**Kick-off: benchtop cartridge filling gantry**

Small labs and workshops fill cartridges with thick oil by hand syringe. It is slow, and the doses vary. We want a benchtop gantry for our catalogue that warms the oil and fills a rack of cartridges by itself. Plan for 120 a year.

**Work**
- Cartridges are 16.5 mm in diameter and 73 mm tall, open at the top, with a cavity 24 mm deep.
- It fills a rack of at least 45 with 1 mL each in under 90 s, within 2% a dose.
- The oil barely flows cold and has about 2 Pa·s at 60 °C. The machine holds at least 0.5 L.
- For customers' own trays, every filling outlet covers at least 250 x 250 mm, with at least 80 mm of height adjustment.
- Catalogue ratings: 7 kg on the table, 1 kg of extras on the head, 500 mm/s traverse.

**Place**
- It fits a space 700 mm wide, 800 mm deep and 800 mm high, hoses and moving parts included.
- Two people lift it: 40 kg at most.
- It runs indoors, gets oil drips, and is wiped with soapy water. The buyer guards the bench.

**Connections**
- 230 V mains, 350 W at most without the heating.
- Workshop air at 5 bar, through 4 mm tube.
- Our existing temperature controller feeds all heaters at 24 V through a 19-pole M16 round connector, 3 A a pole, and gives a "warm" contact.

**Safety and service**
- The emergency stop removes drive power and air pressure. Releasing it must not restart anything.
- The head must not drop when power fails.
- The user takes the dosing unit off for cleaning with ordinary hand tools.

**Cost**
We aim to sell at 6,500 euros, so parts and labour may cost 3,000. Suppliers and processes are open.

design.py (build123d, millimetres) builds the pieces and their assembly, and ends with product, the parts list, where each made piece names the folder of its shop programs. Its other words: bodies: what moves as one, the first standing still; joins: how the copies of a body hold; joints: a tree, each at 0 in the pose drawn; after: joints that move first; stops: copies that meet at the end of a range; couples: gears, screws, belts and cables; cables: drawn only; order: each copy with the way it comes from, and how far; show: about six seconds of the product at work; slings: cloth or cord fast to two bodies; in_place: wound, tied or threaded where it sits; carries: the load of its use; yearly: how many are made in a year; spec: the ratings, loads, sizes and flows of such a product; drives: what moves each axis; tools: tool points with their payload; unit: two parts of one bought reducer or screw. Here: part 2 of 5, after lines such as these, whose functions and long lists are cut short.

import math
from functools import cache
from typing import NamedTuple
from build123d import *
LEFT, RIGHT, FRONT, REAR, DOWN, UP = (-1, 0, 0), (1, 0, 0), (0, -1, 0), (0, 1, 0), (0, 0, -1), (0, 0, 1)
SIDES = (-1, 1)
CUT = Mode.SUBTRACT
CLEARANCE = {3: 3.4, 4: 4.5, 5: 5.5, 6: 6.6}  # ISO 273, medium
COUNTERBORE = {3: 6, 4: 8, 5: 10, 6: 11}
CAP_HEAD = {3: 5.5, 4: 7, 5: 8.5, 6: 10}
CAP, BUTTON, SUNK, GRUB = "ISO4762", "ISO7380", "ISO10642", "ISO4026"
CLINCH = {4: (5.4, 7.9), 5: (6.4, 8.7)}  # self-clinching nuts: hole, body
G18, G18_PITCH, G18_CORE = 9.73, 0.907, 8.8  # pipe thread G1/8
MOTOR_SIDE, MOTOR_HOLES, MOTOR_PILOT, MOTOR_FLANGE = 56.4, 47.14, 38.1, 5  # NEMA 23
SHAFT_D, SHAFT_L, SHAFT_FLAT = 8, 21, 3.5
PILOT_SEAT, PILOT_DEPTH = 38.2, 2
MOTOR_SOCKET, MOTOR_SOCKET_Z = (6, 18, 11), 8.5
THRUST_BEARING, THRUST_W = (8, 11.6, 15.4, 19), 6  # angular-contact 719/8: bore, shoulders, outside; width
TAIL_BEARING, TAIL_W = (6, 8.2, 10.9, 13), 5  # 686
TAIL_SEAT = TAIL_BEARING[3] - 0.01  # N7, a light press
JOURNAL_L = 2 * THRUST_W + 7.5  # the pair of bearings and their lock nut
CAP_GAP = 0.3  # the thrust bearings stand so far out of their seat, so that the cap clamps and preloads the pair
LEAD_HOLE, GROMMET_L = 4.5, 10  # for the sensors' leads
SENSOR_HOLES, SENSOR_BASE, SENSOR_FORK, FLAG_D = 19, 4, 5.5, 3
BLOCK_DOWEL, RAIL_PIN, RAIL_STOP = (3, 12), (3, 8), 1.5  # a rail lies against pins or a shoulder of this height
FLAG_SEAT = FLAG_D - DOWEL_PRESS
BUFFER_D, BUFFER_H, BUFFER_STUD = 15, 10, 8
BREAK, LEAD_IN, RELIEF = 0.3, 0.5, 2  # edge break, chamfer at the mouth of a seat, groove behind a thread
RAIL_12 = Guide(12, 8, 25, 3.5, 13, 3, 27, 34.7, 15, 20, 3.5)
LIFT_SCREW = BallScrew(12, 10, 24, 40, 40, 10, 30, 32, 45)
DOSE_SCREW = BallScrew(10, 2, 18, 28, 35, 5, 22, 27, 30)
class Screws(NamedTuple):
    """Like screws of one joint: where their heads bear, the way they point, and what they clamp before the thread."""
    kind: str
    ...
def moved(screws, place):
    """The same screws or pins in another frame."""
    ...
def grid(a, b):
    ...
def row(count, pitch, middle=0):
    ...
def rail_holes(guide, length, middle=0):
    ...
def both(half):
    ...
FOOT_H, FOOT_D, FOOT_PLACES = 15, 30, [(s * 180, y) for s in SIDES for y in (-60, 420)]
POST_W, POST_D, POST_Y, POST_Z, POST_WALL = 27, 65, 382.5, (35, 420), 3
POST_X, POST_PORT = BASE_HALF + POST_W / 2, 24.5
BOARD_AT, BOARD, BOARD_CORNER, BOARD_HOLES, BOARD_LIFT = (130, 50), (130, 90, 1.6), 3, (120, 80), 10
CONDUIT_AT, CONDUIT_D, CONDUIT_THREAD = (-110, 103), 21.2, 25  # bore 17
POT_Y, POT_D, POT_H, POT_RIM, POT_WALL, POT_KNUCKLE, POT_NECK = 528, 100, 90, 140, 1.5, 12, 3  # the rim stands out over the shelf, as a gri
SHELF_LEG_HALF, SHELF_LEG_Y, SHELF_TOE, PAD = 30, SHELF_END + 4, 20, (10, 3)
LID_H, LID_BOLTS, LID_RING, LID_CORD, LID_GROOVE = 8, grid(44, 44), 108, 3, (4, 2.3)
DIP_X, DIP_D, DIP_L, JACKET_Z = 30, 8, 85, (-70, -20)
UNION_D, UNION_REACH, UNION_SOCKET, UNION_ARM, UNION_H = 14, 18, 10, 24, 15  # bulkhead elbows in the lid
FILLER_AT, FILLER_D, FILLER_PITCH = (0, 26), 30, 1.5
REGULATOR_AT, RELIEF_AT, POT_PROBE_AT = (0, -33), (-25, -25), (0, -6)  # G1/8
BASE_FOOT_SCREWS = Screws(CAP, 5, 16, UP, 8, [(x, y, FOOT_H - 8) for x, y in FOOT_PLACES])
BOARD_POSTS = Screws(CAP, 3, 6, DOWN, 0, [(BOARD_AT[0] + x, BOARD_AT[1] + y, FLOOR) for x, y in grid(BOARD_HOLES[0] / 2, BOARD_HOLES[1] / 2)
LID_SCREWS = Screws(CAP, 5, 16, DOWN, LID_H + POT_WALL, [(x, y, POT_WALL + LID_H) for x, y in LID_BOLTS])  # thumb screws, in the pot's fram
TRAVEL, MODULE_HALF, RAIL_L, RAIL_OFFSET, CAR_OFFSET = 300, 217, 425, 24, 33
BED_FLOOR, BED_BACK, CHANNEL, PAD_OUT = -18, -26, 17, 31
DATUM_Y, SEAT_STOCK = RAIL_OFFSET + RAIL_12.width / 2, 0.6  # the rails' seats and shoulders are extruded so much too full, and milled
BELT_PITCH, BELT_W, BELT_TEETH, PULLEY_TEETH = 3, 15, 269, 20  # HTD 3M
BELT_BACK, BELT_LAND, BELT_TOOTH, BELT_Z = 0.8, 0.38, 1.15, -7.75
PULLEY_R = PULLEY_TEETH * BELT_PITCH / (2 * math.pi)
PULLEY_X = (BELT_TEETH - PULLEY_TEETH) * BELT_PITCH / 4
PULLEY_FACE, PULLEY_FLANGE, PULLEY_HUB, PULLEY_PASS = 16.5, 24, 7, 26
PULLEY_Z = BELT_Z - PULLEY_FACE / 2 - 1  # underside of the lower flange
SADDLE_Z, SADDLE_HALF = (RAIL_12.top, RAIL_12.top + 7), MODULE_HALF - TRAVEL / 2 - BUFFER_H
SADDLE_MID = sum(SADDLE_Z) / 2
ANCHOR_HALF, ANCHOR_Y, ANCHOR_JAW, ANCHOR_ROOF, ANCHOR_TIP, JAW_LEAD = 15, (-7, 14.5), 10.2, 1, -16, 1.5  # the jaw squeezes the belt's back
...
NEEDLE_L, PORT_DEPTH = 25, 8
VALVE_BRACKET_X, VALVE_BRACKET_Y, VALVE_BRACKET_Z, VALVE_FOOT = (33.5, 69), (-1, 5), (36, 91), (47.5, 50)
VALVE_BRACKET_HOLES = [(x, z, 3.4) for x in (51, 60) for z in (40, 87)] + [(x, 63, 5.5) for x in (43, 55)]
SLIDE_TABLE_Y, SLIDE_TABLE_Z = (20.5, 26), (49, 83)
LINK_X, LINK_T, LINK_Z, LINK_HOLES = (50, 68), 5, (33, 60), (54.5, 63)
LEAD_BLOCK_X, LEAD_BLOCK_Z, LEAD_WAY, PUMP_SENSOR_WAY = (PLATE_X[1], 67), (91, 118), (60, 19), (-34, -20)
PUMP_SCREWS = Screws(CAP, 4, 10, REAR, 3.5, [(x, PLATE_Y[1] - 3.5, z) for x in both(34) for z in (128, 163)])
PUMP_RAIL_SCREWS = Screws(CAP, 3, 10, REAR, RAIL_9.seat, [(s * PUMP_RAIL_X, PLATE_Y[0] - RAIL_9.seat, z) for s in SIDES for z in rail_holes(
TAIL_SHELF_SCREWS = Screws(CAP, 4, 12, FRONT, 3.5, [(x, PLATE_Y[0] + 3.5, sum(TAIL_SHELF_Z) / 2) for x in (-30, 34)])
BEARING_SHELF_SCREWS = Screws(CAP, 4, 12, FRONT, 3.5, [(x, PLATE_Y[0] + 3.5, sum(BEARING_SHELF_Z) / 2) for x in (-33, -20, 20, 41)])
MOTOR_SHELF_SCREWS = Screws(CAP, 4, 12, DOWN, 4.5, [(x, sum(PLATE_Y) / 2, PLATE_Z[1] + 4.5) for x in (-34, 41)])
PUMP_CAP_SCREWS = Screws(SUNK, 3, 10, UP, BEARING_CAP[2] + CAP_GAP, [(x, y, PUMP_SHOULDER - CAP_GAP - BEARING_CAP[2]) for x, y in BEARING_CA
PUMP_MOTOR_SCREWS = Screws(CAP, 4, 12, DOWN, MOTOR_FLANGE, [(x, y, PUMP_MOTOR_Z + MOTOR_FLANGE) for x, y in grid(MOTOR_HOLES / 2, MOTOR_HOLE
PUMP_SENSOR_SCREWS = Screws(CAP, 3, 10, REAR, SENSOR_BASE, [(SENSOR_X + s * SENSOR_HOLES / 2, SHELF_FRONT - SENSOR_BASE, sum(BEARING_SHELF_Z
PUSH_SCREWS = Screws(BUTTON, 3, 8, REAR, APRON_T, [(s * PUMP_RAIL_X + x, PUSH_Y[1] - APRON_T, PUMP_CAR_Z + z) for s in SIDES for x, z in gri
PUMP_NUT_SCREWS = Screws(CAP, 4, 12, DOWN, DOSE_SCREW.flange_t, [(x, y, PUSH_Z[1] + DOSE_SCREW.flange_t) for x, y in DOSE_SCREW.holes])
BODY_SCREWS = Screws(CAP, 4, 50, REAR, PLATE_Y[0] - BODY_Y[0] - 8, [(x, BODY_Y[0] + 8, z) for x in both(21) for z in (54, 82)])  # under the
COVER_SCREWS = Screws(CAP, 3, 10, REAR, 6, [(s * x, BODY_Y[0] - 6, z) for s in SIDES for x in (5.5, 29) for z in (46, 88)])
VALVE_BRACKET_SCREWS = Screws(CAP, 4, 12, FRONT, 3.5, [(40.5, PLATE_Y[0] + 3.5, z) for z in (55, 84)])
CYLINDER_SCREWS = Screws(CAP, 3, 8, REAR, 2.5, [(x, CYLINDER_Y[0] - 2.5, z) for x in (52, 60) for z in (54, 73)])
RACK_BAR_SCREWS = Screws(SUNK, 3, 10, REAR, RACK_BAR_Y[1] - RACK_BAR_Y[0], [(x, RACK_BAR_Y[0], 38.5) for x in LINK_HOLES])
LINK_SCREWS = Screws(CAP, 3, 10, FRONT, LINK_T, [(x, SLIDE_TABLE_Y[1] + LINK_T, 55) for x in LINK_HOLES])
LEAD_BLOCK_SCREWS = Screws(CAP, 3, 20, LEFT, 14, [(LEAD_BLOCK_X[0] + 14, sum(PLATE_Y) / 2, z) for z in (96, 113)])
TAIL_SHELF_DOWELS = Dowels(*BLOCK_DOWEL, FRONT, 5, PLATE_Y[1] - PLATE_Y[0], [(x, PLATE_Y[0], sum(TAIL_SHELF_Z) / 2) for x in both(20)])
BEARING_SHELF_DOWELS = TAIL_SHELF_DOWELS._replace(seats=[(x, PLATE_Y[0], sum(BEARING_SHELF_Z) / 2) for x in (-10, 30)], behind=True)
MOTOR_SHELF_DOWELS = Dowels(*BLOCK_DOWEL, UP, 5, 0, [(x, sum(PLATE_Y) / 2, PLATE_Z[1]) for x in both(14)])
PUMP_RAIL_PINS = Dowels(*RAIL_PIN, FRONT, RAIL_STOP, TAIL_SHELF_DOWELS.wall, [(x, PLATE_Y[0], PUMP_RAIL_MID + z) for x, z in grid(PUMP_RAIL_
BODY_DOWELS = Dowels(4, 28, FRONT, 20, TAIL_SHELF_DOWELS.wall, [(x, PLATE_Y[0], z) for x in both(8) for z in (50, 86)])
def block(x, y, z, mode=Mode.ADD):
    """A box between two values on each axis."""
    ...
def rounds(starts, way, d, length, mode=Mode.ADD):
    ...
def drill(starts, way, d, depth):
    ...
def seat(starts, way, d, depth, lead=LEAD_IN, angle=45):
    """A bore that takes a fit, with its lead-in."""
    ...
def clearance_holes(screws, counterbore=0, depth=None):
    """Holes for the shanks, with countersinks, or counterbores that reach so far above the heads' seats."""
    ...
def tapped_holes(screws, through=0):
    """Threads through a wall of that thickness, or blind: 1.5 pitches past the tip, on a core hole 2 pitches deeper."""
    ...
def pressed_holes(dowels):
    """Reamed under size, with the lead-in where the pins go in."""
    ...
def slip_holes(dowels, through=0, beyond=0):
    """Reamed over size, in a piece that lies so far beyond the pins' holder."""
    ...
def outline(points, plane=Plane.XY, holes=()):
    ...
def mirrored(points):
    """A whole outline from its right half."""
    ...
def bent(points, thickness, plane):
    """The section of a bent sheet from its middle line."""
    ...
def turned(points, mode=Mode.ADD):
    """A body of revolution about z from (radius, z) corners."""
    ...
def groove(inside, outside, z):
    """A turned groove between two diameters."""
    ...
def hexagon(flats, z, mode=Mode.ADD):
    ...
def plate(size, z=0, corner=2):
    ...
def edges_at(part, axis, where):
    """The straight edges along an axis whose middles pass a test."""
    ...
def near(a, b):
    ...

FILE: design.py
def make_oil_pot():  # 0.6 litres
    r, half = (POT_D - POT_WALL) / 2, POT_WALL / 2
    with BuildPart() as pot:
        with BuildSketch(Plane.XZ):
            with BuildLine():
                FilletPolyline((0, half - POT_H), (r, half - POT_H), (r, -POT_H / 2), radius=POT_KNUCKLE)
                FilletPolyline((r, -POT_H / 2), (r, half), (POT_RIM / 2, half), radius=POT_NECK)
            trace(line_width=POT_WALL)
        revolve(axis=Axis.Z)
        clearance_holes(LID_SCREWS)
    return pot.part


def make_pot_lid():
    with BuildPart() as lid:
        rounds([(0, 0, 0)], UP, POT_RIM, LID_H)
        groove(*row(2, 2 * LID_GROOVE[0], LID_RING + LID_CORD), (0, LID_GROOVE[1]))
        drill([(x, y, 0) for x, y in LID_BOLTS], UP, CLEARANCE[LID_SCREWS.d], LID_H)
        drill([(x, 0, 0) for x in both(DIP_X)], UP, UNION_D + 0.5, LID_H)
        drill([(*FILLER_AT, 0)], UP, FILLER_D, LID_H)  # M30 x 1.5
        drill([(*port, 0) for port in (REGULATOR_AT, RELIEF_AT, POT_PROBE_AT)], UP, G18, LID_H)  # G1/8
    return lid.part


def make_dip_tube():
    with BuildPart() as tube:
        rounds([(0, 0, 0)], DOWN, DIP_D, DIP_L)
        drill([(0, 0, 0)], DOWN, DIP_D - 2, DIP_L)
    return tube.part


def make_stop_board():
    with BuildPart() as board:
        plate(BOARD, corner=BOARD_CORNER)
        drill([(x, y, 0) for x, y in grid(BOARD_HOLES[0] / 2, BOARD_HOLES[1] / 2)], UP, 3.2, BOARD[2])
    return board.part


# ---------------------------------------------------------------- belt modules
def drive_seats():
    """Rail threads, the motor's seat, and the tensioner's slot and pin."""
    tapped_holes(RAIL_SCREWS, 7)
    seat([(PULLEY_X, 0, BED_BACK)], UP, PILOT_SEAT, PILOT_DEPTH)  # NEMA 23 pilot
    drill([(PULLEY_X, 0, BED_BACK)], UP, PULLEY_PASS, BED_FLOOR - BED_BACK)
    tapped_holes(MOTOR_SCREWS, 7)
    tapped_holes(TENSIONER_SCREWS, BED_FLOOR - BED_BACK)
    pressed_holes(JACK_PIN)
    with BuildSketch(Plane.XY.offset(BED_BACK)) as slot:
        with Locations((TENSION_SHIFT - PULLEY_X, 0)):
            SlotCenterToCenter(TENSION_PLAY, TENSIONER_BOSS + 0.4)
    extrude(slot.sketch, BED_FLOOR - BED_BACK, mode=CUT)


def rail_seat(stock):
    """From outside over the shoulder that the rail lies against, its seat, and down into the belt's channel."""
    back = DATUM_Y + RAIL_STOP
    return [(back, -1), (back, RAIL_STOP), (DATUM_Y - stock, RAIL_STOP), (DATUM_Y - stock, stock), (CHANNEL, stock), (CHANNEL, BED_FLOOR)]


def y_bed_section(stock=0):
    wall, boss = BED_HALF - 4, BED_PORT[0] - 4
    inside = [(wall, -1), *rail_seat(stock)]
    cell = [(CHANNEL + 3.5, BED_BACK + 7), (PAD_OUT, BED_BACK + 7), (PAD_OUT + 3, BED_BACK + 4), (wall, BED_BACK + 4), (wall, -5), (PAD_OUT + 2, -5), (PAD_OUT, -7), (CHANNEL + 3.5, -7)]
    ledge = [(BED_HALF, LEDGE_Z - LEDGE_T), (BED_HALF + LEDGE_W, LEDGE_Z - LEDGE_T), (BED_HALF + LEDGE_W, LEDGE_Z), (BED_HALF, LEDGE_Z)]
    return mirrored([(BED_HALF, BED_BACK), *ledge, (BED_HALF, BED_TOP), (boss, BED_TOP), (boss, BED_TOP - 8), (wall, BED_TOP - 9), *inside]), [cell, [(-y, z) for y, z in reversed(cell)]]


def beam_section(stock=0):
    wall = BEAM_HALF - BEAM_WALL
    inside = [(wall - 3, -1), *rail_seat(stock)]
    cell = [(CHANNEL + 3.5, BED_BACK + 7), (PAD_OUT, BED_BACK + 7), (PAD_OUT + 2, BED_BACK + 10), (wall - 2, BED_BACK + 10), (wall - 2, -9), (PAD_OUT + 2, -9), (PAD_OUT, -7), (CHANNEL + 3.5, -7)]
    lip = [(BEAM_HALF, BEAM_FRONT - 3), (BEAM_HALF - 1, BEAM_FRONT - 1), (BEAM_HALF - 2.5, BEAM_FRONT), (wall, BEAM_FRONT)]
    return mirrored([(BEAM_HALF, BED_BACK), *lip, (wall, 12), (wall - 3, 9), *inside]), [cell, [(-y, z) for y, z in reversed(cell)]]


def make_y_bed():
    shape, cells = y_bed_section()
    with BuildPart() as bed:
        extrude(outline(shape, Plane.YZ, cells), MODULE_HALF, both=True)
        drive_seats()
        clearance_holes(BED_SCREWS, 3)
        drill([(*Y_SENSOR_WAY, 0)], DOWN, LEAD_HOLE, -BED_BACK)
        for screws in BED_CAP_SCREWS.values():
            tapped_holes(screws)
    return bed.part


def make_beam():
    shape, cells = beam_section()
    with BuildPart() as beam:
        extrude(outline(shape, Plane.YZ, cells), MODULE_HALF, both=True)
        drive_seats()
        for screws in END_SCREWS.values():
            tapped_holes(screws)
        for screws in (CHAIN_FOOT_SCREWS, moved(CLIP_SCREW, CLIPS[1])):
            tapped_holes(moved(screws, X_MODULE.inverse()), BEAM_WALL + 3)
        drill([(*X_SENSOR_WAY, BED_BACK)], UP, LEAD_HOLE, BED_FLOOR - BED_BACK)
    return beam.part


def y_cover_section():
    low, top = COVER_Z
    boss = 2 * COVER_PORT[0] - COVER_HALF
    return mirrored([(COVER_HALF - 0.6, top), (COVER_HALF, top - 0.6), (COVER_HALF, low), (boss, low), (boss - 2, top - COVER_T)]), []


def make_y_cover():
    with BuildPart() as cover:
        extrude(outline(y_cover_section()[0], Plane.YZ), MODULE_HALF, both=True)
        for screws in COVER_CAP_SCREWS.values():
            tapped_holes(screws)
    return cover.part


def y_cap(side):
    x = (side * MODULE_HALF, side * (MODULE_HALF + Y_CAP_T))
    block(x, both(COVER_HALF), (Y_CAP_BOTTOM + Y_CAP_STEP, COVER_Z[1]))
    block(x, both(BED_HALF), (Y_CAP_BOTTOM, COVER_Z[1]))
    clearance_holes(BED_CAP_SCREWS[side])
    clearance_holes(COVER_CAP_SCREWS[side])


def make_y_front_cap():
    with BuildPart() as cap:
        y_cap(-1)
        fillet(cap.edges().filter_by(Axis.X).filter_by(lambda e: abs(e.center().Y) > COVER_HALF - 0.1), 1)
    return cap.part


def make_y_rear_cap():
    with BuildPart() as cap:
        y_cap(1)
        fillet(cap.edges().filter_by(Axis.X).filter_by(lambda e: abs(e.center().Y) > COVER_HALF - 0.1), 1)
        tapped_holes(SENSOR_SCREWS[1], Y_CAP_T)
        drill([(MODULE_HALF, 0, SADDLE_MID)], RIGHT, FLAG_WAY, Y_CAP_T)
    return cap.part


def saddle_plate(half_width, home):
    """The plate on the four carriages, with the holes for belt anchor, buffers and flag, and a notch that passes the sensor."""
    block(both(SADDLE_HALF), both(half_width), SADDLE_Z)
    with BuildSketch(Plane.XY.offset(SADDLE_Z[0])) as notch:
        with Locations((home * SADDLE_HALF, 0)):
            RectangleRounded(2 * GATE_NOTCH[1], GATE_NOTCH[0], GATE_CORNER)
    extrude(notch.sketch, SADDLE_Z[1] - SADDLE_Z[0], mode=CUT)
    clearance_holes(CAR_SCREWS, 4)
    clearance_holes(ANCHOR_SCREWS)
    drill([(x, y, SADDLE_Z[0]) for x, y in CLAMP_WAYS], UP, 7, SADDLE_Z[1] - SADDLE_Z[0])  # the clamp's screws are reached from above
    for stud in BUFFERS.values():
        tapped_holes(stud)
    seat([(home * (SADDLE_HALF - GATE_NOTCH[1]), 0, SADDLE_MID)], (-home, 0, 0), FLAG_SEAT, FLAG_L - FLAG_OUT - GATE_NOTCH[1] + 1, BREAK)


def make_y_saddle():
    half = RAIL_OFFSET + RAIL_12.car_width / 2 + 1
    with BuildPart() as saddle:
        block(both(LEG_HALF), both(LEG_Y[1]), SADDLE_Z)
        saddle_plate(half, 1)
        fillet(edges_at(saddle, Axis.Z, lambda c: near(abs(c.X), LEG_HALF) and near(abs(c.Y), half)), 6.5)
        for s in SIDES:
            block(both(LEG_HALF), [s * y for y in LEG_Y], (SADDLE_Z[1], LEG_TOP))
        tapped_holes(TABLE_SCREWS)
    return saddle.part


def make_x_saddle():
    with BuildPart() as saddle:
        saddle_plate(WING[1], -1)
        for s in SIDES:
            block(both(WING_HALF), [s * y for y in WING], (SADDLE_Z[1], WING_TOP))
        drill(CAR_SCREWS.seats, UP, COUNTERBORE[3], WING_TOP)
        tapped_holes(moved(WING_SCREWS, CARRIAGE.inverse() * LIFT))
    return saddle.part


def make_belt_anchor():
    """A fork over one run of the belt: a jaw behind its back, and a ramp for the wedge inside the loop."""
    (inside, outside), top, lead = ANCHOR_Y, SADDLE_Z[0], JAW_LEAD * math.tan(math.radians(WEDGE_ANGLE))
    ramp = [(inside, top), (inside, RAMP_Z), (WEDGE_Y[0], RAMP_Z), (WEDGE_Y[1], ANCHOR_ROOF)]
    jaw = [(ANCHOR_JAW, ANCHOR_ROOF), (ANCHOR_JAW, ANCHOR_TIP + JAW_LEAD), (ANCHOR_JAW + lead, ANCHOR_TIP), (outside, ANCHOR_TIP), (outside, top)]
    with BuildPart() as anchor:
        extrude(outline(ramp + jaw, Plane.YZ), ANCHOR_HALF, both=True)
        with BuildSketch(Plane.XY.offset(ANCHOR_ROOF)):
            with Locations(*CLAMP_WAYS):
                SlotCenterToCenter(WEDGE_DRAW, WEDGE_SLOT, rotation=90)
        extrude(amount=top - ANCHOR_ROOF, mode=CUT)
        tapped_holes(ANCHOR_SCREWS)
    return anchor.part


def make_belt_clamp():
    """A toothed wedge: its screws draw it up the ramp and into the belt, until it seats on the fork's roof."""
    land, middle, length = PULLEY_R - BELT_LAND, BELT_PITCH / 4, WEDGE_TEETH * BELT_PITCH
    section = [(WEDGE_Y[0], WEDGE_LOW), (land, WEDGE_LOW), (land, ANCHOR_ROOF), (WEDGE_Y[1], ANCHOR_ROOF), (WEDGE_Y[0], RAMP_Z)]
    with BuildPart() as clamp:
        extrude(outline(section, Plane.YZ.offset(middle)), length / 2, both=True)
        for x in row(WEDGE_TEETH, BELT_PITCH, middle):  # grooves for the HTD 3M teeth
            block(row(2, 2.2, x), (land - BELT_TOOTH - 0.15, land), (WEDGE_LOW, ANCHOR_ROOF), CUT)
        tapped_holes(CLAMP_SCREWS)
    return clamp.part


def make_tensioner():
    low, end = BED_BACK - TENSIONER[2], -PULLEY_X - TENSIONER_END
    with BuildPart() as tensioner:
        block((end, end + TENSIONER[0]), both(TENSIONER[1] / 2), (low, BED_BACK))
        block((end - TONGUE[0], end), both(TONGUE[1] / 2), (low, BED_BACK))
        fillet(tensioner.edges().filter_by(Axis.Z), 4.2)
        rounds([(-PULLEY_X, 0, BED_BACK)], UP, TENSIONER_BOSS, PULLEY_Z - 0.5 - BED_BACK)
        drill([(-PULLEY_X, 0, low)], UP, IDLER_SCREW.d, PULLEY_Z - low)
        with BuildSketch(Plane.XY.offset(low)):
            with Locations(*[(x - TENSION_SHIFT, y) for x, y, z in TENSIONER_SCREWS.seats + JACK_PIN.seats]):
                SlotCenterToCenter(TENSION_PLAY, CLEARANCE[4])
        extrude(amount=TENSIONER[2], mode=CUT)
        tapped_holes(JACK_SCREW, TONGUE[0] / 2)
    return tensioner.part


# ---------------------------------------------------------------- table and rack
def make_table_plate():
    with BuildPart() as table:
        plate(TABLE_PLATE, LEG_TOP, 3)
        clearance_holes(TABLE_SCREWS, TABLE_PLATE[2])
        tapped_holes(RISER_SCREWS, TABLE_PLATE[2])
        drill([(0, 0, LEG_TOP)], UP, TABLE_WINDOW, TABLE_PLATE[2])
    return table.part


def make_riser():
    with BuildPart() as riser:
        plate(RISER, RISER_Z)
        clearance_holes(RISER_SCREWS)
        tapped_holes(TRAY_SCREWS, RISER[2])
        drill([(0, 0, RISER_Z)], UP, RISER_WINDOW, RISER[2])
    return riser.part


def make_tray():
    with BuildPart() as tray:
        plate((*TRAY[:2], TRAY[2] + TRAY_SKIRT), TRAY_Z - TRAY_SKIRT, 3)
        block(both(TRAY[0] / 2), both(TRAY_GROOVE / 2), (TRAY_Z - TRAY_SKIRT, TRAY_Z), CUT)
        with BuildSketch(Plane.XY.offset(TRAY_Z)):
            RectangleRounded(*TRAY_POCKET[:2], TRAY_CORNER)
        extrude(amount=TRAY_POCKET[2], mode=CUT)
        clearance_holes(TRAY_SCREWS)
        seat([(x, y, RACK_Z) for x, y in RACK_PINS], DOWN, RACK_PIN_SEAT, RACK_Z - RACK_PIN_FOOT, BREAK)
        clearance_holes(RACK_PIN_SCREWS)
    return tray.part


def make_rack_base():
    hole, slot = (y for x, y in RACK_PINS)
    with BuildPart() as base:
        plate((*RACK_SIZE, RACK_BASE_T), corner=4)
        clearance_holes(RACK_FOOT_SCREWS)
        clearance_holes(RACK_BASE_SCREWS)
        with BuildSketch():  # a hole and a slot for the tray's pins, both countersunk
            with Locations((hole, 0)):
                Circle(RACK_PIN_HOLE / 2)
            with Locations((slot, 0)):
                SlotCenterToCenter(RACK_PIN_SLOT, RACK_PIN_HOLE)
        extrude(amount=RACK_BASE_T, mode=CUT)
        chamfer([edge for edge in base.edges().group_by(Axis.Z)[0] if abs(edge.center().Y) < RACK_PIN_HOLE and abs(edge.center().X) < slot + RACK_PIN_HOLE], RACK_PIN_LEAD)
    return base.part


def make_rack_top():
    with BuildPart() as top:
        plate((*RACK_SIZE, RACK_TOP_T), RACK_TOP_Z, 4)
        drill([(x, y, RACK_TOP_Z) for x in COLUMNS for y in ROWS], UP, RACK_HOLE, RACK_TOP_T)
        clearance_holes(RACK_TOP_SCREWS)
    return top.part


def make_foam_layer():
    with BuildPart() as foam:
        plate(FOAM)
        drill([(x, y, 0) for x in COLUMNS for y in ROWS], UP, FOAM_HOLE, FOAM[2])
    return foam.part


def spacer_rod(d, length, threads):
    """Bright bar, tapped below and above for screws of a size that reach so far in."""
    r = d / 2
    turned([(0, 0), (r - BREAK, 0), (r, BREAK), (r, length - BREAK), (r - BREAK, length), (0, length)])
    for z, way, (thread, reach) in zip((0, length), (UP, DOWN), threads):
        tapped_holes(Screws(CAP, thread, reach, way, 0, [(0, 0, z)]))


def make_corner_standoff():
    with BuildPart() as post:
        spacer_rod(CORNER_D, STANDOFF_L, 2 * [STANDOFF_THREAD])
    return post.part


def make_middle_standoff():
    with BuildPart() as post:
        spacer_rod(MIDDLE_D, STANDOFF_L, 2 * [STANDOFF_THREAD])
    return post.part


def make_rack_foot():
    r, head = RACK_FOOT_D / 2, RACK_FOOT_SCREWS.seats[0][2]
    with BuildPart() as foot:
        turned([(0, 0), (r, 0), (r, 0.5 - RACK_FOOT_H), (r - 0.5, -RACK_FOOT_H), (0, -RACK_FOOT_H)])
        clearance_holes(RACK_FOOT_SCREWS._replace(seats=[(0, 0, head)]), RACK_FOOT_H)
    return foot.part


# ---------------------------------------------------------------- bridge
def beam_cover_section():
    grooves = [(y + e, FACE_Z - deep) for y in FACE_GROOVES for e, deep in ((-1.3, 0), (-0.5, 0.9), (0.5, 0.9), (1.3, 0))]
    wing = [(FACE_FLAT, FACE_Z), (FACE_HALF, FACE_Z - 4.5), (FACE_HALF, FACE_Z - 7.5), (FACE_FLAT - 1, FACE_Z - FACE_T)]
    return grooves + mirrored(wing), []


def make_beam_cover():
    with BuildPart() as cover:
        extrude(outline(beam_cover_section()[0], Plane.YZ), BRIDGE_HALF, both=True)
        clearance_holes(FACE_SCREWS)
    return cover.part


def end_block(side):
    x = (side * MODULE_HALF, side * BRIDGE_HALF)
    block(x, both(BEAM_HALF), (BED_BACK, BEAM_FRONT))
    for s in SIDES:  # the cover's wings lie in these grooves, and its slots end in them
        block(x, (s * (FACE_FLAT - 1.5), s * (FACE_HALF + 0.5)), (BEAM_FRONT - 5, BEAM_FRONT), CUT)
        block((side * MODULE_HALF, side * SLOT_END), (s * FACE_HALF, s * (WING[1] - 1)), (BEAM_FRONT - 5, BEAM_FRONT), CUT)
    clearance_holes(END_SCREWS[side], BRIDGE_HALF - MODULE_HALF)
    clearance_holes(BRIDGE_SCREWS, 2 * BEAM_HALF)
    tapped_holes(END_CAP_SCREWS)
    tapped_holes(FACE_SCREWS)


def make_left_end_block():
    with BuildPart() as end:
        end_block(1)
        tapped_holes(moved(CLIP_SCREW, X_MODULE.inverse() * CLIPS[0]))
    return end.part


def make_right_end_block():
    with BuildPart() as end:
        end_block(-1)
        tapped_holes(SENSOR_SCREWS[-1])
        drill([(-MODULE_HALF, 0, SADDLE_MID)], LEFT, FLAG_WAY, FLAG_OUT + 1)
    return end.part


def make_end_cap():
    with BuildPart() as cap:
        block(row(2, POST_W + 1, POST_X), (-BEAM_HALF - END_CAP_T, -BEAM_HALF), (BED_BACK, BEAM_FRONT))
        fillet(cap.edges().filter_by(Axis.Y), 1)
        clearance_holes(END_CAP_SCREWS)
    return cap.part

# ---------------------------------------------------------------- Z axis
def thrust_seat(shoulder):
    """Seat of the pair of 719/8 bearings, open below, under a lip."""
    seat([(0, 0, shoulder)], UP, THRUST_BEARING[3], 2 * THRUST_W - CAP_GAP)
    drill([(0, 0, shoulder)], UP, THRUST_BEARING[2] + 0.4, 20)


def tail_seat(top):
    """Seat of the 686 bearing."""
    seat([(0, 0, top)], DOWN, TAIL_SEAT, TAIL_W + 1)
    drill([(0, 0, top)], DOWN, TAIL_BEARING[2] + 0.1, 20)


def sensor_notch(front, z):
    with BuildSketch(Plane.XY.offset(z[0])) as notch:
        with Locations((SENSOR_X, front)):
            RectangleRounded(SENSOR_NOTCH[0], 2 * SENSOR_NOTCH[1], 2.2)
    extrude(notch.sketch, z[1] - z[0], mode=CUT)


def motor_seat(top, screws, thickness):
    seat([(0, 0, top)], DOWN, PILOT_SEAT, PILOT_DEPTH)  # NEMA 23 pilot
    drill([(0, 0, top)], DOWN, PULLEY_PASS, thickness)
    tapped_holes(screws, thickness)


def make_z_base():
    thick = Z_BASE_Y[1] - Z_BASE_Y[0]
    with BuildPart() as base:
        block(both(Z_HALF), Z_BASE_Y, (0, Z_BASE_TOP))
        tapped_holes(Z_RAIL_SCREWS, thick)
        for screws in (WING_SCREWS, Z_FOOT_SCREWS, Z_TOP_SCREWS):
            clearance_holes(screws, thick)
        tapped_holes(Z_PLATE_SCREWS)
        for dowels in (Z_FOOT_DOWELS, Z_TOP_DOWELS, Z_PLATE_DOWELS, Z_RAIL_PINS):
            pressed_holes(dowels)
    return base.part


def make_z_foot_block():
    with BuildPart() as foot:
        block(both(Z_HALF), (Z_BLOCK_FRONT, Z_BASE_Y[0]), (0, Z_BLOCK_T))
        tail_seat(Z_BLOCK_T)
        drill([(x, y, Z_BLOCK_T) for x, y in LIFT_SCREW.holes], DOWN, COUNTERBORE[Z_NUT_SCREWS.d], Z_HEAD_ROOM)
        tapped_holes(Z_FOOT_SCREWS)
        slip_holes(Z_FOOT_DOWELS)
    return foot.part


def make_z_bearing_block():
    z = (Z_SHOULDER, Z_SHOULDER + Z_BLOCK_T)
    with BuildPart() as top:
        block(both(Z_HALF), (Z_BLOCK_FRONT, Z_BASE_Y[0]), z)
        plate((*BEARING_CAP[:2], Z_SHOULDER - Z_THRUST), Z_THRUST)
        thrust_seat(Z_THRUST)
        sensor_notch(Z_BLOCK_FRONT, z)
        tapped_holes(Z_CAP_SCREWS)
        tapped_holes(Z_TOP_SCREWS)
        slip_holes(Z_TOP_DOWELS)
        tapped_holes(Z_SENSOR_SCREWS)
    return top.part


def make_bearing_cap():
    with BuildPart() as cap:
        plate(BEARING_CAP, -BEARING_CAP[2])
        drill([(0, 0, 0)], DOWN, THRUST_BEARING[2] + 0.4, BEARING_CAP[2])
        clearance_holes(moved(Z_CAP_SCREWS, Pos(0, 0, CAP_GAP - Z_THRUST)))
    return cap.part


def make_z_motor_plate():
    with BuildPart() as motor_plate:
        block(both(Z_HALF), Z_MOTOR_PLATE_Y, (Z_BASE_TOP, Z_MOTOR_Z))
        motor_seat(Z_MOTOR_Z, Z_MOTOR_SCREWS, Z_MOTOR_Z - Z_BASE_TOP)
        clearance_holes(Z_PLATE_SCREWS, 10)
        slip_holes(Z_PLATE_DOWELS, Z_MOTOR_Z - Z_BASE_TOP)
        tapped_holes(BRACKET_SCREWS)
    return motor_plate.part


def make_z_saddle():
    with BuildPart() as saddle:
        block(both(Z_SADDLE_HALF), Z_SADDLE_Y, Z_SADDLE_Z)
        block(both(Z_TONGUE[0]), (0, Z_TONGUE[1]), Z_SADDLE_Z)
        block(both(LIFT_SCREW.flange_d / 2 + 1), (Z_SADDLE_Y[0], Z_TONGUE[1]), (Z_SADDLE_Z[0], Z_NUT_SEAT), CUT)
        seat([(0, 0, Z_NUT_SEAT)], UP, LIFT_SCREW.nut_d + 0.5, Z_SADDLE_Z[1] - Z_NUT_SEAT)
        clearance_holes(Z_CAR_SCREWS, 30)
        for screws in (Z_NUT_SCREWS, SLIDE_SCREWS, *Z_BUFFERS.values()):
            tapped_holes(screws)
        seat([(SENSOR_X, Z_BLOCK_FRONT + FLAG_D, Z_SADDLE_Z[1])], DOWN, FLAG_SEAT, Z_FLAG_IN + 1, BREAK)
    return saddle.part


def make_slide_plate():
    thick = SLIDE_Y[1] - SLIDE_Y[0]
    with BuildPart() as slide:
        block(both(SLIDE_HALF), SLIDE_Y, SLIDE_Z)
        chamfer(slide.edges().filter_by(Axis.Y).group_by(Axis.Z)[-1], SLIDE_CORNER)
        clearance_holes(SLIDE_SCREWS, thick)
        for z, d in SLIDE_SPARE_HOLES:
            drill([(x, SLIDE_Y[0], z) for x in both(SLIDE_HOLE_X)], REAR, d + 0.1, thick)
        tapped_holes(moved(PUMP_SCREWS, LIFT.inverse() * PUMP), thick)
    return slide.part


def make_chain_bracket():
    half, y = BRACKET_T / 2, Z_MOTOR_PLATE_Y[1] + BRACKET_T / 2
    low, top = BRACKET_Z
    with BuildPart() as bracket:
        block((3 * BRACKET_T - Z_HALF, Z_HALF), (y - half, y + half), (low, top - 3 * BRACKET_T))
        arm = bent([(y, top - 10), (y, top - half), (BRACKET_ARM[1], top - half)], BRACKET_T, Plane.YZ.offset(BRACKET_ARM[0]))
        extrude(arm, Z_HALF - BRACKET_ARM[0], dir=RIGHT)
        ear = bent([(10 - Z_HALF, y), (half - Z_HALF, y), (half - Z_HALF, BRACKET_EAR[0])], BRACKET_T, Plane.XY.offset(BRACKET_EAR[1]))
        extrude(ear, BRACKET_EAR[2] - BRACKET_EAR[1], dir=UP)
        drill(EAR_SOCKETS, RIGHT, 12.3, BRACKET_T)
        clearance_holes(BRACKET_SCREWS)
        clearance_holes(moved(CHAIN_HEAD_SCREWS, LIFT.inverse()))
    return bracket.part


# ---------------------------------------------------------------- pump
def make_pump_plate():
    thick = PLATE_Y[1] - PLATE_Y[0]
    (left, right), (low, top), (tail, knee) = PLATE_X, PLATE_Z, PLATE_TAIL
    with BuildPart() as back:
        shape = [(-tail, low), (tail, low), (right, knee), (right, top), (left, top), (left, knee)]
        extrude(outline(shape, Plane.XZ.offset(-PLATE_Y[0])), thick, dir=REAR)
        tapped_holes(PUMP_RAIL_SCREWS, thick)
        tapped_holes(BODY_SCREWS, thick)
        for screws in (PUMP_SCREWS, TAIL_SHELF_SCREWS, BEARING_SHELF_SCREWS, VALVE_BRACKET_SCREWS):
            clearance_holes(screws, thick)
        for dowels in (TAIL_SHELF_DOWELS, BEARING_SHELF_DOWELS, MOTOR_SHELF_DOWELS, PUMP_RAIL_PINS, BODY_DOWELS):
            pressed_holes(dowels)
        tapped_holes(MOTOR_SHELF_SCREWS)
        tapped_holes(LEAD_BLOCK_SCREWS)
    return back.part


def make_motor_shelf():
    with BuildPart() as shelf:
        block(PLATE_X, (SHELF_FRONT, MOTOR_SHELF_REAR), (PLATE_Z[1], PUMP_MOTOR_Z))
        motor_seat(PUMP_MOTOR_Z, PUMP_MOTOR_SCREWS, PUMP_MOTOR_Z - PLATE_Z[1])
        clearance_holes(MOTOR_SHELF_SCREWS, 10)
        slip_holes(MOTOR_SHELF_DOWELS, PUMP_MOTOR_Z - PLATE_Z[1])
        drill([(*PUMP_SENSOR_WAY, PUMP_MOTOR_Z)], DOWN, LEAD_HOLE, 10)
    return shelf.part


def make_bearing_shelf():
    with BuildPart() as shelf:
        block(PLATE_X, (SHELF_FRONT, PLATE_Y[0]), BEARING_SHELF_Z)
        plate((*BEARING_CAP[:2], BEARING_SHELF_Z[0] - PUMP_SHOULDER), PUMP_SHOULDER)
        thrust_seat(PUMP_SHOULDER)
        sensor_notch(SHELF_FRONT, BEARING_SHELF_Z)
        tapped_holes(PUMP_CAP_SCREWS)
        tapped_holes(BEARING_SHELF_SCREWS)
        slip_holes(BEARING_SHELF_DOWELS)
        tapped_holes(PUMP_SENSOR_SCREWS)
    return shelf.part


def make_tail_shelf():
    with BuildPart() as shelf:
        block(PLATE_X, (TAIL_SHELF_FRONT, PLATE_Y[0]), TAIL_SHELF_Z)
        for x in (PLATE_X[0], PLATE_X[1] - CHEEK_W):
            block((x, x + CHEEK_W), (TAIL_SHELF_FRONT + 6, PLATE_Y[0]), (CHEEK_BOTTOM, TAIL_SHELF_Z[0]))
        tail_seat(TAIL_SHELF_Z[1])
        tapped_holes(TAIL_SHELF_SCREWS)
        slip_holes(TAIL_SHELF_DOWELS)
    return shelf.part


def make_push_block():
    with BuildPart() as push:
        block(PUSH_X, PUSH_Y, PUSH_Z)
        for s in SIDES:
            block([s * x for x in APRON_X], (PUSH_Y[1] - APRON_T, PUSH_Y[1]), (APRON_BOTTOM, PUSH_Z[0]))
        seat([(0, 0, PUSH_Z[1])], DOWN, DOSE_SCREW.nut_d + 0.25, PUSH_Z[1] - PUSH_Z[0])
        clearance_holes(PUSH_SCREWS)
        rods, (shoulder, length, head) = [(x, PISTON_Y, PUSH_Z[1]) for x in both(PISTON_X)], SHOULDER
        drill(rods, DOWN, shoulder + 2 * ROD_FLOAT, PUSH_Z[1] - PUSH_Z[0])
        drill(rods, DOWN, head + 1, PUSH_Z[1] - PUSH_Z[0] - length + ROD_END_PLAY)
        tapped_holes(PUMP_NUT_SCREWS)
        seat([(SENSOR_X, SHELF_FRONT + FLAG_D + 0.5, PUSH_Z[1])], DOWN, FLAG_SEAT, PUMP_FLAG_IN + 1, BREAK)
    return push.part


def make_heat_break():
    thick, (x, y, z) = PLATE_Y[0] - BODY_Y[1], RACK_WAY
    with BuildPart() as spacer:
        block(both(BODY_X[1]), (BODY_Y[1], PLATE_Y[0]), HEAT_BREAK_Z)
        with BuildSketch(Plane.XZ.offset(-BODY_Y[1])):
            with Locations((0, VALVE_Z)):
                SlotCenterToCenter(2 * PISTON_X, GEAR_ROOM)
        extrude(amount=-thick, mode=CUT)
        with BuildSketch(Plane.XZ.offset(-y[0])):
            with Locations((sum(x) / 2, sum(z) / 2)):
                RectangleRounded(x[1] - x[0], z[1] - z[0], RACK_WAY_CORNER)
        extrude(amount=y[0] - y[1], mode=CUT)
        clearance_holes(BODY_SCREWS)
        slip_holes(BODY_DOWELS, thick)
    return spacer.part


def make_right_pump_body():
    top, bottom, inlet = [(PISTON_X, PISTON_Y, BODY_H)], [(PISTON_X, PISTON_Y, 0)], [(BODY_X[1], PISTON_Y, VALVE_Z)]
    with BuildPart() as body:
        block(BODY_X, BODY_Y, (0, BODY_H))
        drill(top, DOWN, GLAND_THREAD, GLAND_IN + 1)  # M11 x 1
        drill(top, DOWN, GLAND_THREAD - 1, BODY_H - BORE_MOUTH)
        seat([(PISTON_X, PISTON_Y, BORE_MOUTH)], DOWN, BORE_D, BORE_MOUTH - BORE_FLOOR, BORE_LEAD, BORE_LEAD_ANGLE)
        seat([(PISTON_X, BODY_Y[1], VALVE_Z)], FRONT, ROTOR_D, BODY_Y[1] - BODY_Y[0])
        seat([(PISTON_X, BODY_Y[0], VALVE_Z)], REAR, NOSE_RING_SEAT, RING_GROOVE, BREAK)
        drill([(PISTON_X, BODY_Y[0], VALVE_Z + MARK_R[1])], REAR, MARK_D, MARK_DEPTH)
        drill(bottom, UP, 6, PORT_DEPTH - 0.5)  # M6 for the needle
        drill(bottom, UP, 5, PORT_DEPTH + 1.5)
        drill(bottom, UP, PASSAGE, BORE_FLOOR + 1)
        drill(inlet, LEFT, G18, PORT_DEPTH)  # G1/8
        drill(inlet, LEFT, G18_CORE, PORT_DEPTH + 2)
        drill(inlet, LEFT, PASSAGE, BODY_X[1] - PISTON_X)
        tapped_holes(COVER_SCREWS)
        clearance_holes(BODY_SCREWS, BODY_Y[1] - BODY_Y[0])
        slip_holes(BODY_DOWELS, beyond=PLATE_Y[0] - BODY_Y[1])
    return body.part


def make_left_pump_body():
    with BuildPart() as body:
        add(mirror(make_right_pump_body(), Plane.YZ, mode=Mode.PRIVATE))
    return body.part


def make_right_heater_cover():
    front = BODY_Y[0] - HEATER_COVER_T
    with BuildPart() as cover:
        block(BODY_X, (front, BODY_Y[0]), (0, BODY_H))
        clearance_holes(COVER_SCREWS, HEATER_COVER_T)
        drill([(*HEATER_AT, BODY_H)], DOWN, HEATER_D + 0.05, HEATER_L + 1)
        drill([(PROBE_X, HEATER_AT[1], BODY_H)], DOWN, PROBE_D + 0.1, PROBE_L + 1)
        drill([(HEATER_AT[0], front, HEATER_SCREW_Z), (PROBE_X, front, PROBE_SCREW_Z)], REAR, 3, HEATER_COVER_T)  # M3 for the set screws
        drill([(x, front, z) for x, z in COVER_SPARE_HOLES], REAR, 3.3, HEATER_COVER_T)
        drill([(PISTON_X, BODY_Y[0], VALVE_Z)], FRONT, NOSE_POCKET, BODY_Y[0] - ROTOR_TIP + 1)  # its rim keeps the nose ring in
    return cover.part


def make_left_heater_cover():
    with BuildPart() as cover:
        add(mirror(make_right_heater_cover(), Plane.YZ, mode=Mode.PRIVATE))
    return cover.part


def make_piston():  # its stud goes into the plunger with food-grade thread locker
    r, stud, top = PISTON_D / 2, PISTON_STUD / 2, PISTON_L + STUD_L
    with BuildPart() as piston:
        turned([(0, 0), (r - BREAK, 0), (r, BREAK), (r, PISTON_L), (STUD_NECK / 2, PISTON_L), (STUD_NECK / 2, PISTON_L + RELIEF), (stud, PISTON_L + RELIEF), (stud, top - BREAK), (stud - BREAK, top), (0, top)])
        groove(PISTON_GROOVE, PISTON_D, row(2, RING_GROOVE, RING_Z))
        groove(BAND_GROOVE, PISTON_D, row(2, RING_GROOVE, BAND_Z))
    return piston.part


def make_plunger():
    with BuildPart() as plunger:
        spacer_rod(ROD_D, ROD_L, ROD_THREADS)
    return plunger.part


def gland_profile():
    r, thread, relief = GLAND_OD / 2, GLAND_THREAD / 2, GLAND_THREAD / 2 - 0.7
    return [(0, -GLAND_IN), (thread - 0.7, -GLAND_IN), (thread, 0.7 - GLAND_IN), (thread, -RELIEF), (relief, -RELIEF), (relief, 0), (r, 0), (r, GLAND_H - 0.5), (r - 0.5, GLAND_H), (0, GLAND_H)]


def make_gland():
    with BuildPart() as gland:
        turned(gland_profile())
        drill([(0, 0, GLAND_H)], DOWN, GLAND_BORE, GLAND_H + GLAND_IN)
        seat([(0, 0, GLAND_H)], DOWN, GLAND_BUSH[1], GLAND_BUSH[2] + 1, BREAK)
        drill([(0, 0, WEEP_Z)], REAR, WEEP_D, GLAND_OD)
        for s in SIDES:  # spanner flats
            block((s * GLAND_FLATS / 2, s * GLAND_OD), both(GLAND_OD), (GLAND_H - GLAND_FLAT_L, GLAND_H), CUT)
    return gland.part


def gear_outline():
    """Involute teeth of 20 degrees, the first on x."""
    r = GEAR_MODULE * GEAR_TEETH / 2
    base, root, tip = r * math.cos(math.radians(20)), r - 1.25 * GEAR_MODULE, r + GEAR_MODULE

    def involute(radius):
        a = math.acos(min(base / radius, 1))
        return math.tan(a) - a

    half = (math.pi * GEAR_MODULE / 2 - BACKLASH) / (2 * r) + involute(r)
    flank = [(q, half - involute(q)) for q in (root, base, (base + r) / 2, r, (r + tip) / 2, tip)]
    tooth = [(q, -a) for q, a in flank] + flank[::-1]
    return [(q * math.cos(a + 2 * math.pi * k / GEAR_TEETH), q * math.sin(a + 2 * math.pi * k / GEAR_TEETH)) for k in range(GEAR_TEETH) for q, a in tooth]


def valve_rotor(gear_end, branch):
    """A plug with a T-shaped passage, its gear, and a pip that bears on the pump plate; z lies to the rear in the pump."""
    r = (ROTOR_D - ROTOR_PLAY) / 2
    turned([(0, ROTOR_TIP), (r - LEAD_IN, ROTOR_TIP), (r, ROTOR_TIP + LEAD_IN), (r, GEAR_Y[0]), (0, GEAR_Y[0])])
    groove(ROTOR_GROOVE, ROTOR_D, row(2, RING_GROOVE, ROTOR_RING_Y))
    groove(ROTOR_NECK, ROTOR_D, (GEAR_Y[0] - RELIEF, GEAR_Y[0]))  # the grinding wheel runs out here
    extrude(outline(gear_outline(), Plane.XY.offset(GEAR_Y[0])), gear_end - GEAR_Y[0], dir=UP)
    rounds([(0, 0, GEAR_Y[0])], UP, ROTOR_STUB, GEAR_Y[1] - GEAR_Y[0])
    rounds([(0, 0, GEAR_Y[1])], UP, *ROTOR_PIP)
    drill([(0, -ROTOR_D, PISTON_Y)], REAR, PASSAGE, 2 * ROTOR_D)
    drill([(0, 0, PISTON_Y)], branch, PASSAGE, ROTOR_D)
    drill([(0, -MARK_R[0], ROTOR_TIP)], UP, MARK_D, MARK_DEPTH)


def make_right_valve_rotor():
    with BuildPart() as rotor:
        valve_rotor(GEAR_Y[1], LEFT)
    return rotor.part


def make_left_valve_rotor():
    with BuildPart() as rotor:
        valve_rotor(NARROW_GEAR_END, RIGHT)
    return rotor.part


def rack_gap_x(k):
    return PISTON_X + (k + 0.25) * math.pi * GEAR_MODULE


def make_valve_rack():
    tips, lean, half = RACK_LINE - GEAR_MODULE, math.tan(math.radians(20)), (math.pi * GEAR_MODULE / 2 + BACKLASH) / 2
    with BuildPart() as rack:
        block(RACK_BAR_X, RACK_BAR_Y, (tips, RACK_BAR_TOP))
        with BuildSketch(Plane.XZ.offset(-RACK_BAR_Y[0])):
            with Locations(*[(rack_gap_x(k), RACK_LINE) for k in RACK_GAPS]):
                Polygon(*mirrored([(half + lean * GEAR_MODULE, -GEAR_MODULE), (half - 1.25 * lean * GEAR_MODULE, 1.25 * GEAR_MODULE)]), align=None)
        extrude(amount=RACK_BAR_Y[0] - RACK_BAR_Y[1], mode=CUT)
        clearance_holes(RACK_BAR_SCREWS)
    return rack.part


def make_rack_link():
    front, back = SLIDE_TABLE_Y[0], SLIDE_TABLE_Y[1] + LINK_T
    with BuildPart() as link:
        block(LINK_X, (SLIDE_TABLE_Y[1], back), LINK_Z)
        block(LINK_X, (front, back), (LINK_Z[0], SLIDE_TABLE_Z[0] - 0.5))
        clearance_holes(LINK_SCREWS)
        tapped_holes(RACK_BAR_SCREWS, back - front)
    return link.part


def make_valve_bracket():
    thick = VALVE_BRACKET_Y[1] - VALVE_BRACKET_Y[0]
    with BuildPart() as bracket:
        block(VALVE_BRACKET_X, VALVE_BRACKET_Y, VALVE_BRACKET_Z)
        block((VALVE_BRACKET_X[0], VALVE_FOOT[0]), (VALVE_BRACKET_Y[1], PLATE_Y[0]), (VALVE_FOOT[1], VALVE_BRACKET_Z[1]))
        clearance_holes(CYLINDER_SCREWS, thick)
        for x, z, d in VALVE_BRACKET_HOLES:
            drill([(x, VALVE_BRACKET_Y[0], z)], REAR, d, thick if x > VALVE_FOOT[0] else thick - 1)
        tapped_holes(VALVE_BRACKET_SCREWS)
    return bracket.part


def make_lead_block():
    with BuildPart() as guide:
        block(LEAD_BLOCK_X, (PLATE_Y[0] - 6, PLATE_Y[1]), LEAD_BLOCK_Z)
        clearance_holes(LEAD_BLOCK_SCREWS, 10)
        drill([(*LEAD_WAY, LEAD_BLOCK_Z[0])], UP, 3.5, LEAD_BLOCK_Z[1] - LEAD_BLOCK_Z[0])  # lead of the cylinder's switch
    return guide.part


# ---------------------------------------------------------------- bought: fasteners
@cache
def make_screw(kind, d, length):
    r, tip = d / 2, min(0.12 * d, 0.6)
    head = {CAP: [(r, 0), (CAP_HEAD[d] / 2, 0), (CAP_HEAD[d] / 2, 0.9 * d), (0.45 * CAP_HEAD[d], d), (0, d)],
            BUTTON: [(r, 0), (0.95 * d, 0), (0.95 * d, 0.08 * d), (0.86 * d, 0.22 * d), (0.65 * d, 0.42 * d), (0.39 * d, 0.55 * d), (0, 0.55 * d)],
            SUNK: [(r, -0.62 * d), (1.12 * d, 0), (0, 0)], GRUB: [(r, 0), (0, 0)]}[kind]
    with BuildPart() as screw:
        turned([(0, -length), (r - tip, -length), (r, tip - length), *head])
        hexagon({CAP: 0.8, GRUB: 0.5}.get(kind, 0.63) * d, (head[-1][1] - 0.45 * d, head[-1][1]), CUT)
    return screw.part


@cache
def make_nut(d, flats, height):
    with BuildPart() as nut:
        hexagon(flats, (0, height))
        drill([(0, 0, 0)], UP, d, height)
    return nut.part


@cache
def make_ring(bore, outside, height):
    with BuildPart() as ring:
        turned([(bore / 2, 0), (outside / 2, 0), (outside / 2, height), (bore / 2, height)])
    return ring.part


@cache
def make_clinch_nut(d):
    r, (hole, body) = d / 2, CLINCH[d]
    with BuildPart() as nut:
        turned([(r, -0.9), (hole / 2, -0.9), (hole / 2, 0), (body / 2, 0), (body / 2, 2), (r, 2)])
    return nut.part


@cache
def make_shoulder_screw():
    """ISO 7379: the shoulder ends on z = 0."""
    d, length, head = SHOULDER
    with BuildPart() as screw:
        turned([(0, -7), (1.2, -7), (1.5, -6.7), (1.5, -1.5), (1.1, -1.5), (1.1, 0), (d / 2, 0), (d / 2, length), (head / 2, length), (head / 2, length + 3), (0, length + 3)])
        hexagon(2, (length + 1.4, length + 3), CUT)
    return screw.part


@cache
def make_thumb_screw(d, length, head):
    """Its head is a stack of (diameter, height)."""
    with BuildPart() as screw:
        turned([(0, -length), (d / 2 - 0.5, -length), (d / 2, 0.5 - length), (d / 2, 0), (0, 0)])
        z = 0
        for across, height in head:
            rounds([(0, 0, z)], UP, across, height)
            z += height
    return screw.part


@cache
def make_rack_pin():
    (d, length), (tip, nose) = RACK_PIN, PIN_NOSE
    with BuildPart() as pin:
        turned([(0, 0), (d / 2 - 0.6, 0), (d / 2, 0.6), (d / 2, length - nose), (tip / 2, length), (0, length)])
        drill([(0, 0, 0)], UP, RACK_PIN_SCREWS.d, RACK_PIN_THREAD)
    return pin.part


@cache
def make_dowel(d, length):
    r, c = d / 2, d / 10
    with BuildPart() as dowel:
        turned([(0, 0), (r - c, 0), (r, c), (r, length - c), (r - c, length), (0, length)])
    return dowel.part


@cache
def make_buffer():
    r = BUFFER_D / 2
    with BuildPart() as buffer:
        turned([(0, -BUFFER_STUD), (2, -BUFFER_STUD), (2, 0), (r, 0), (r, BUFFER_H - 1), (r - 1, BUFFER_H), (0, BUFFER_H)])
    return buffer.part


@cache
def make_rubber_foot():
    r, head = FOOT_D / 2, FOOT_H - BASE_FOOT_SCREWS.grip
    with BuildPart() as foot:
        turned([(5.5, 0), (r - 3, 0), (r, FOOT_H), (2.75, FOOT_H), (2.75, head), (5.5, head)])
    return foot.part


def make_rubber_pad():
    with BuildPart() as pad:
        turned([(0, 0), (PAD[0] / 2, 0), (0.42 * PAD[0], -PAD[1]), (0, -PAD[1])])
    return pad.part


@cache
def make_board_post():
    with BuildPart() as post:
        hexagon(5.5, (0, BOARD_LIFT))
        rounds([(0, 0, 0)], DOWN, 3, BOARD_POSTS.length)
        drill([(0, 0, BOARD_LIFT)], DOWN, 3, 6)
    return post.part


@cache
def make_o_ring(groove):
    with BuildPart() as ring:
        Torus(groove / 2 + 0.42 * RING_CORD, RING_CORD / 2)
    return ring.part


def make_lid_ring():
    with BuildPart() as ring:
        Torus((LID_RING + LID_CORD) / 2, LID_CORD / 2)
    return ring.part


@cache
def make_guide_band():
    with BuildPart() as band:
        add(make_ring(BAND_GROOVE, BORE_D - 0.04, RING_GROOVE - 0.1))
        block(both(0.2), (0, BORE_D), (0, RING_GROOVE), CUT)
    return band.part


@cache
def make_grommet():
    r = LEAD_HOLE / 2
    with BuildPart() as grommet:
        turned([(1.5, 1), (3.3, 1), (3.3, 0), (r, 0), (r, -GROMMET_L), (1.5, -GROMMET_L)])
    return grommet.part


@cache
def make_conduit_clip():
    middle = CLIP_FOOT + CONDUIT_D / 2
    with BuildPart() as clip:
        block(both(CONDUIT_D / 2 + 2.5), both(6), (0, middle + 7))
        chamfer(clip.edges().filter_by(Axis.Y).group_by(Axis.Z)[-1], 2)
        drill([(0, -6, middle)], REAR, CONDUIT_D, 12)
        block(both(CONDUIT_D / 2 - 2), both(6), (middle, middle + 7), CUT)  # the conduit snaps in here
        clearance_holes(CLIP_SCREW, CLIP_FOOT)
    return clip.part


def make_cable_tie():
    half, corner = MOTOR_SIDE / 2, 18.5
    inside = [(half, -corner), (half, corner), (corner, half), (-corner, half), (-half, corner), (-half - 5, 8), (-half - 5, 2), (-half, -corner), (-corner, -half), (corner, -half)]
    with BuildPart() as tie:
        with BuildSketch():
            Polygon(*inside, align=None)
            offset(amount=1.2, kind=Kind.INTERSECTION)
            Polygon(*inside, align=None, mode=CUT)
        extrude(amount=2.4, both=True)
        block((half + 0.5, half + 5), (-17, -11), (-3.5, 3), Mode.ADD)
    return tie.part


# ---------------------------------------------------------------- bought: guides and drives
def rail_section(guide, play):
    w, n, h = guide.width / 2 + play, guide.width * 0.415 + play, guide.height
    return outline(mirrored([(w, -play), (w, 0.45 * h), (n, 0.58 * h), (n, 0.68 * h), (w, 0.8 * h), (w, 0.95 * h + play), (w - 0.05 * h, h + play)]), Plane.YZ)


@cache
def make_rail(guide, length):
    with BuildPart() as rail:
        extrude(rail_section(guide, 0), length / 2, both=True)
        with Locations(*[(x, 0, guide.height) for x in rail_holes(guide, length)]):
            CounterBoreHole(1.75, 3, guide.height - guide.seat)
    return rail.part


def carriage_holes(guide):
    return [(x, y, guide.top) for x, y in grid(guide.along / 2, guide.across / 2)]


@cache
def make_carriage(guide):
    with BuildPart() as carriage:
        block(both(guide.car_length / 2 - guide.top / 2), both(guide.car_width / 2), (guide.gap, guide.top))
        block(both(guide.car_length / 2), both(guide.car_width / 2 - 0.4), (guide.gap, guide.top - 0.5))  # end caps and wipers
        extrude(rail_section(guide, 0.05), guide.car_length, both=True, mode=CUT)
        drill(carriage_holes(guide), DOWN, 3, guide.thread_depth)
    return carriage.part

@cache
def make_motor(length, brake=0, socket=True):
    half = MOTOR_SIDE / 2
    with BuildPart() as motor:
        block(both(half), both(half), (-length, 0))
        chamfer(motor.edges().filter_by(Axis.Z), 2)
        for x, y in grid(MOTOR_HOLES / 2, MOTOR_HOLES / 2):  # room for the screw heads
            block((x - math.copysign(5, x), 2 * x), (y - math.copysign(5, y), 2 * y), (-length, -MOTOR_FLANGE), CUT)
        fillet(edges_at(motor, Axis.Z, lambda c: max(abs(c.X), abs(c.Y)) < half - 5), 4.5)
        drill([(x, y, 0) for x, y in grid(MOTOR_HOLES / 2, MOTOR_HOLES / 2)], DOWN, 5.1, MOTOR_FLANGE)
        rounds([(0, 0, 0)], UP, MOTOR_PILOT, 1.6)
        if brake:
            rounds([(0, 0, -length)], DOWN, 46, brake)
        if socket:  # for a keyed plug
            block((half, half + MOTOR_SOCKET[0]), both(MOTOR_SOCKET[1] / 2), row(2, MOTOR_SOCKET[2], MOTOR_SOCKET_Z - length))
        drill([(0, 0, 2)], DOWN, SHAFT_D + 0.1, length - 6)
    return motor.part


@cache
def make_motor_shaft(length):
    r = SHAFT_D / 2
    with BuildPart() as shaft:
        turned([(0, 8.1 - length), (r, 8.1 - length), (r, SHAFT_L - 0.5), (r - 0.5, SHAFT_L), (0, SHAFT_L)])
        block(both(r), (SHAFT_FLAT, r), (3, SHAFT_L), CUT)
    return shaft.part


def toothed_wheel(bore):
    """Twenty HTD 3M grooves between two flanges; the lower flange stands on z = 0."""
    r = PULLEY_R - BELT_LAND
    with BuildSketch(Plane.XY.offset(1)) as teeth:
        Circle(r)
        with PolarLocations(r, PULLEY_TEETH):
            Polygon((0.3, 1.2), (-1.28, 0.6), (-1.28, -0.6), (0.3, -1.2), align=None, mode=CUT)
    extrude(teeth.sketch, PULLEY_FACE)
    rounds([(0, 0, 0), (0, 0, 1 + PULLEY_FACE)], UP, PULLEY_FLANGE, 1)
    drill([(0, 0, 0)], UP, bore, PULLEY_FACE + 2)


@cache
def make_pulley():
    with BuildPart() as pulley:
        toothed_wheel(SHAFT_D)
        turned([(SHAFT_D / 2, 0), (8, 0), (8, -PULLEY_HUB), (SHAFT_D / 2, -PULLEY_HUB)])
        drill([(0, 0, -PULLEY_HUB / 2)], REAR, 4, 9)
    return pulley.part


@cache
def make_idler_wheel():
    with BuildPart() as wheel:
        toothed_wheel(8.1)
    return wheel.part


@cache
def make_belt():
    run, arc = 2 * PULLEY_X, math.pi * PULLEY_R

    def point(s, depth):  # s along the pitch line, clockwise from the top of the idler
        r = PULLEY_R - BELT_LAND - depth
        sign, s = (1, s) if s < run + arc else (-1, s - run - arc)
        a = max(s - run, 0) / PULLEY_R
        return sign * (min(s, run) - PULLEY_X + r * math.sin(a)), sign * r * math.cos(a)

    tooth = ((-1.05, 0), (-0.5, BELT_TOOTH), (0.5, BELT_TOOTH), (1.05, 0))
    with BuildPart() as belt:
        with BuildSketch():
            SlotCenterToCenter(run, 2 * (PULLEY_R + BELT_BACK))
            Polygon(*[point((k + 0.5) * BELT_PITCH + s, depth) for k in range(BELT_TEETH) for s, depth in tooth][::-1], align=None, mode=CUT)
        extrude(amount=BELT_W / 2, both=True)
    return belt.part


@cache
def make_outer_ring(bearing, width):
    bore, inner, shield, outside = (d / 2 for d in bearing)
    with BuildPart() as ring:
        turned([(shield, 0), (outside, 0), (outside, width), (shield, width), (shield, width - 0.3), (inner + 0.05, width - 0.3), (inner + 0.05, 0.3), (shield, 0.3)])
    return ring.part


def make_ball_screw(screw, seat_top, shoulder, motor_face):
    """Tail journal, ball track (drawn as rings, simplified), bearing journal with its thread, and drive end."""
    r, tail, start = screw.d / 2, seat_top - TAIL_W - 1, seat_top + 1
    step = min(screw.lead, 5)
    track = [(r - deep, start + (k + f) * step) for k in range(1, int((shoulder - start - 4) / step)) for f, deep in ((0, 0), (0.35, 0.7), (0.7, 0))]
    end = motor_face - SHAFT_L - 0.5
    with BuildPart() as spindle:
        turned([(0, tail), (2.6, tail), (3, tail + 0.4), (3, seat_top - 0.5), (4, seat_top - 0.5), (4, start), (r, start), *track, (r, shoulder - 2), (4.9, shoulder - 2), (4.9, shoulder), (4, shoulder),
                (4, shoulder + JOURNAL_L), (3, shoulder + JOURNAL_L), (3, end - 0.4), (2.6, end), (0, end)])
    return spindle.part


def make_ball_nut(screw):
    """The flange seats on z = 0, the body rises from it."""
    with BuildPart() as nut:
        rounds([(0, 0, 0)], DOWN, screw.flange_d, screw.flange_t)
        block(both(screw.flange_d), both(screw.flats / 2), (-screw.flange_t, 0), Mode.INTERSECT)
        rounds([(0, 0, 0)], UP, screw.nut_d, screw.nut_l - screw.flange_t)
        drill([(0, 0, -screw.flange_t)], UP, screw.d + 0.06, screw.nut_l)
        drill([(x, y, 0) for x, y in screw.holes], DOWN, CLEARANCE[4], screw.flange_t)
    return nut.part


@cache
def make_lock_nut():
    with BuildPart() as nut:
        rounds([(0, 0, 0)], UP, THRUST_BEARING[1] - 0.2, 2.5)
        hexagon(12, (2.5, 7))
        drill([(0, 0, 0)], UP, THRUST_BEARING[0], 7)
    return nut.part
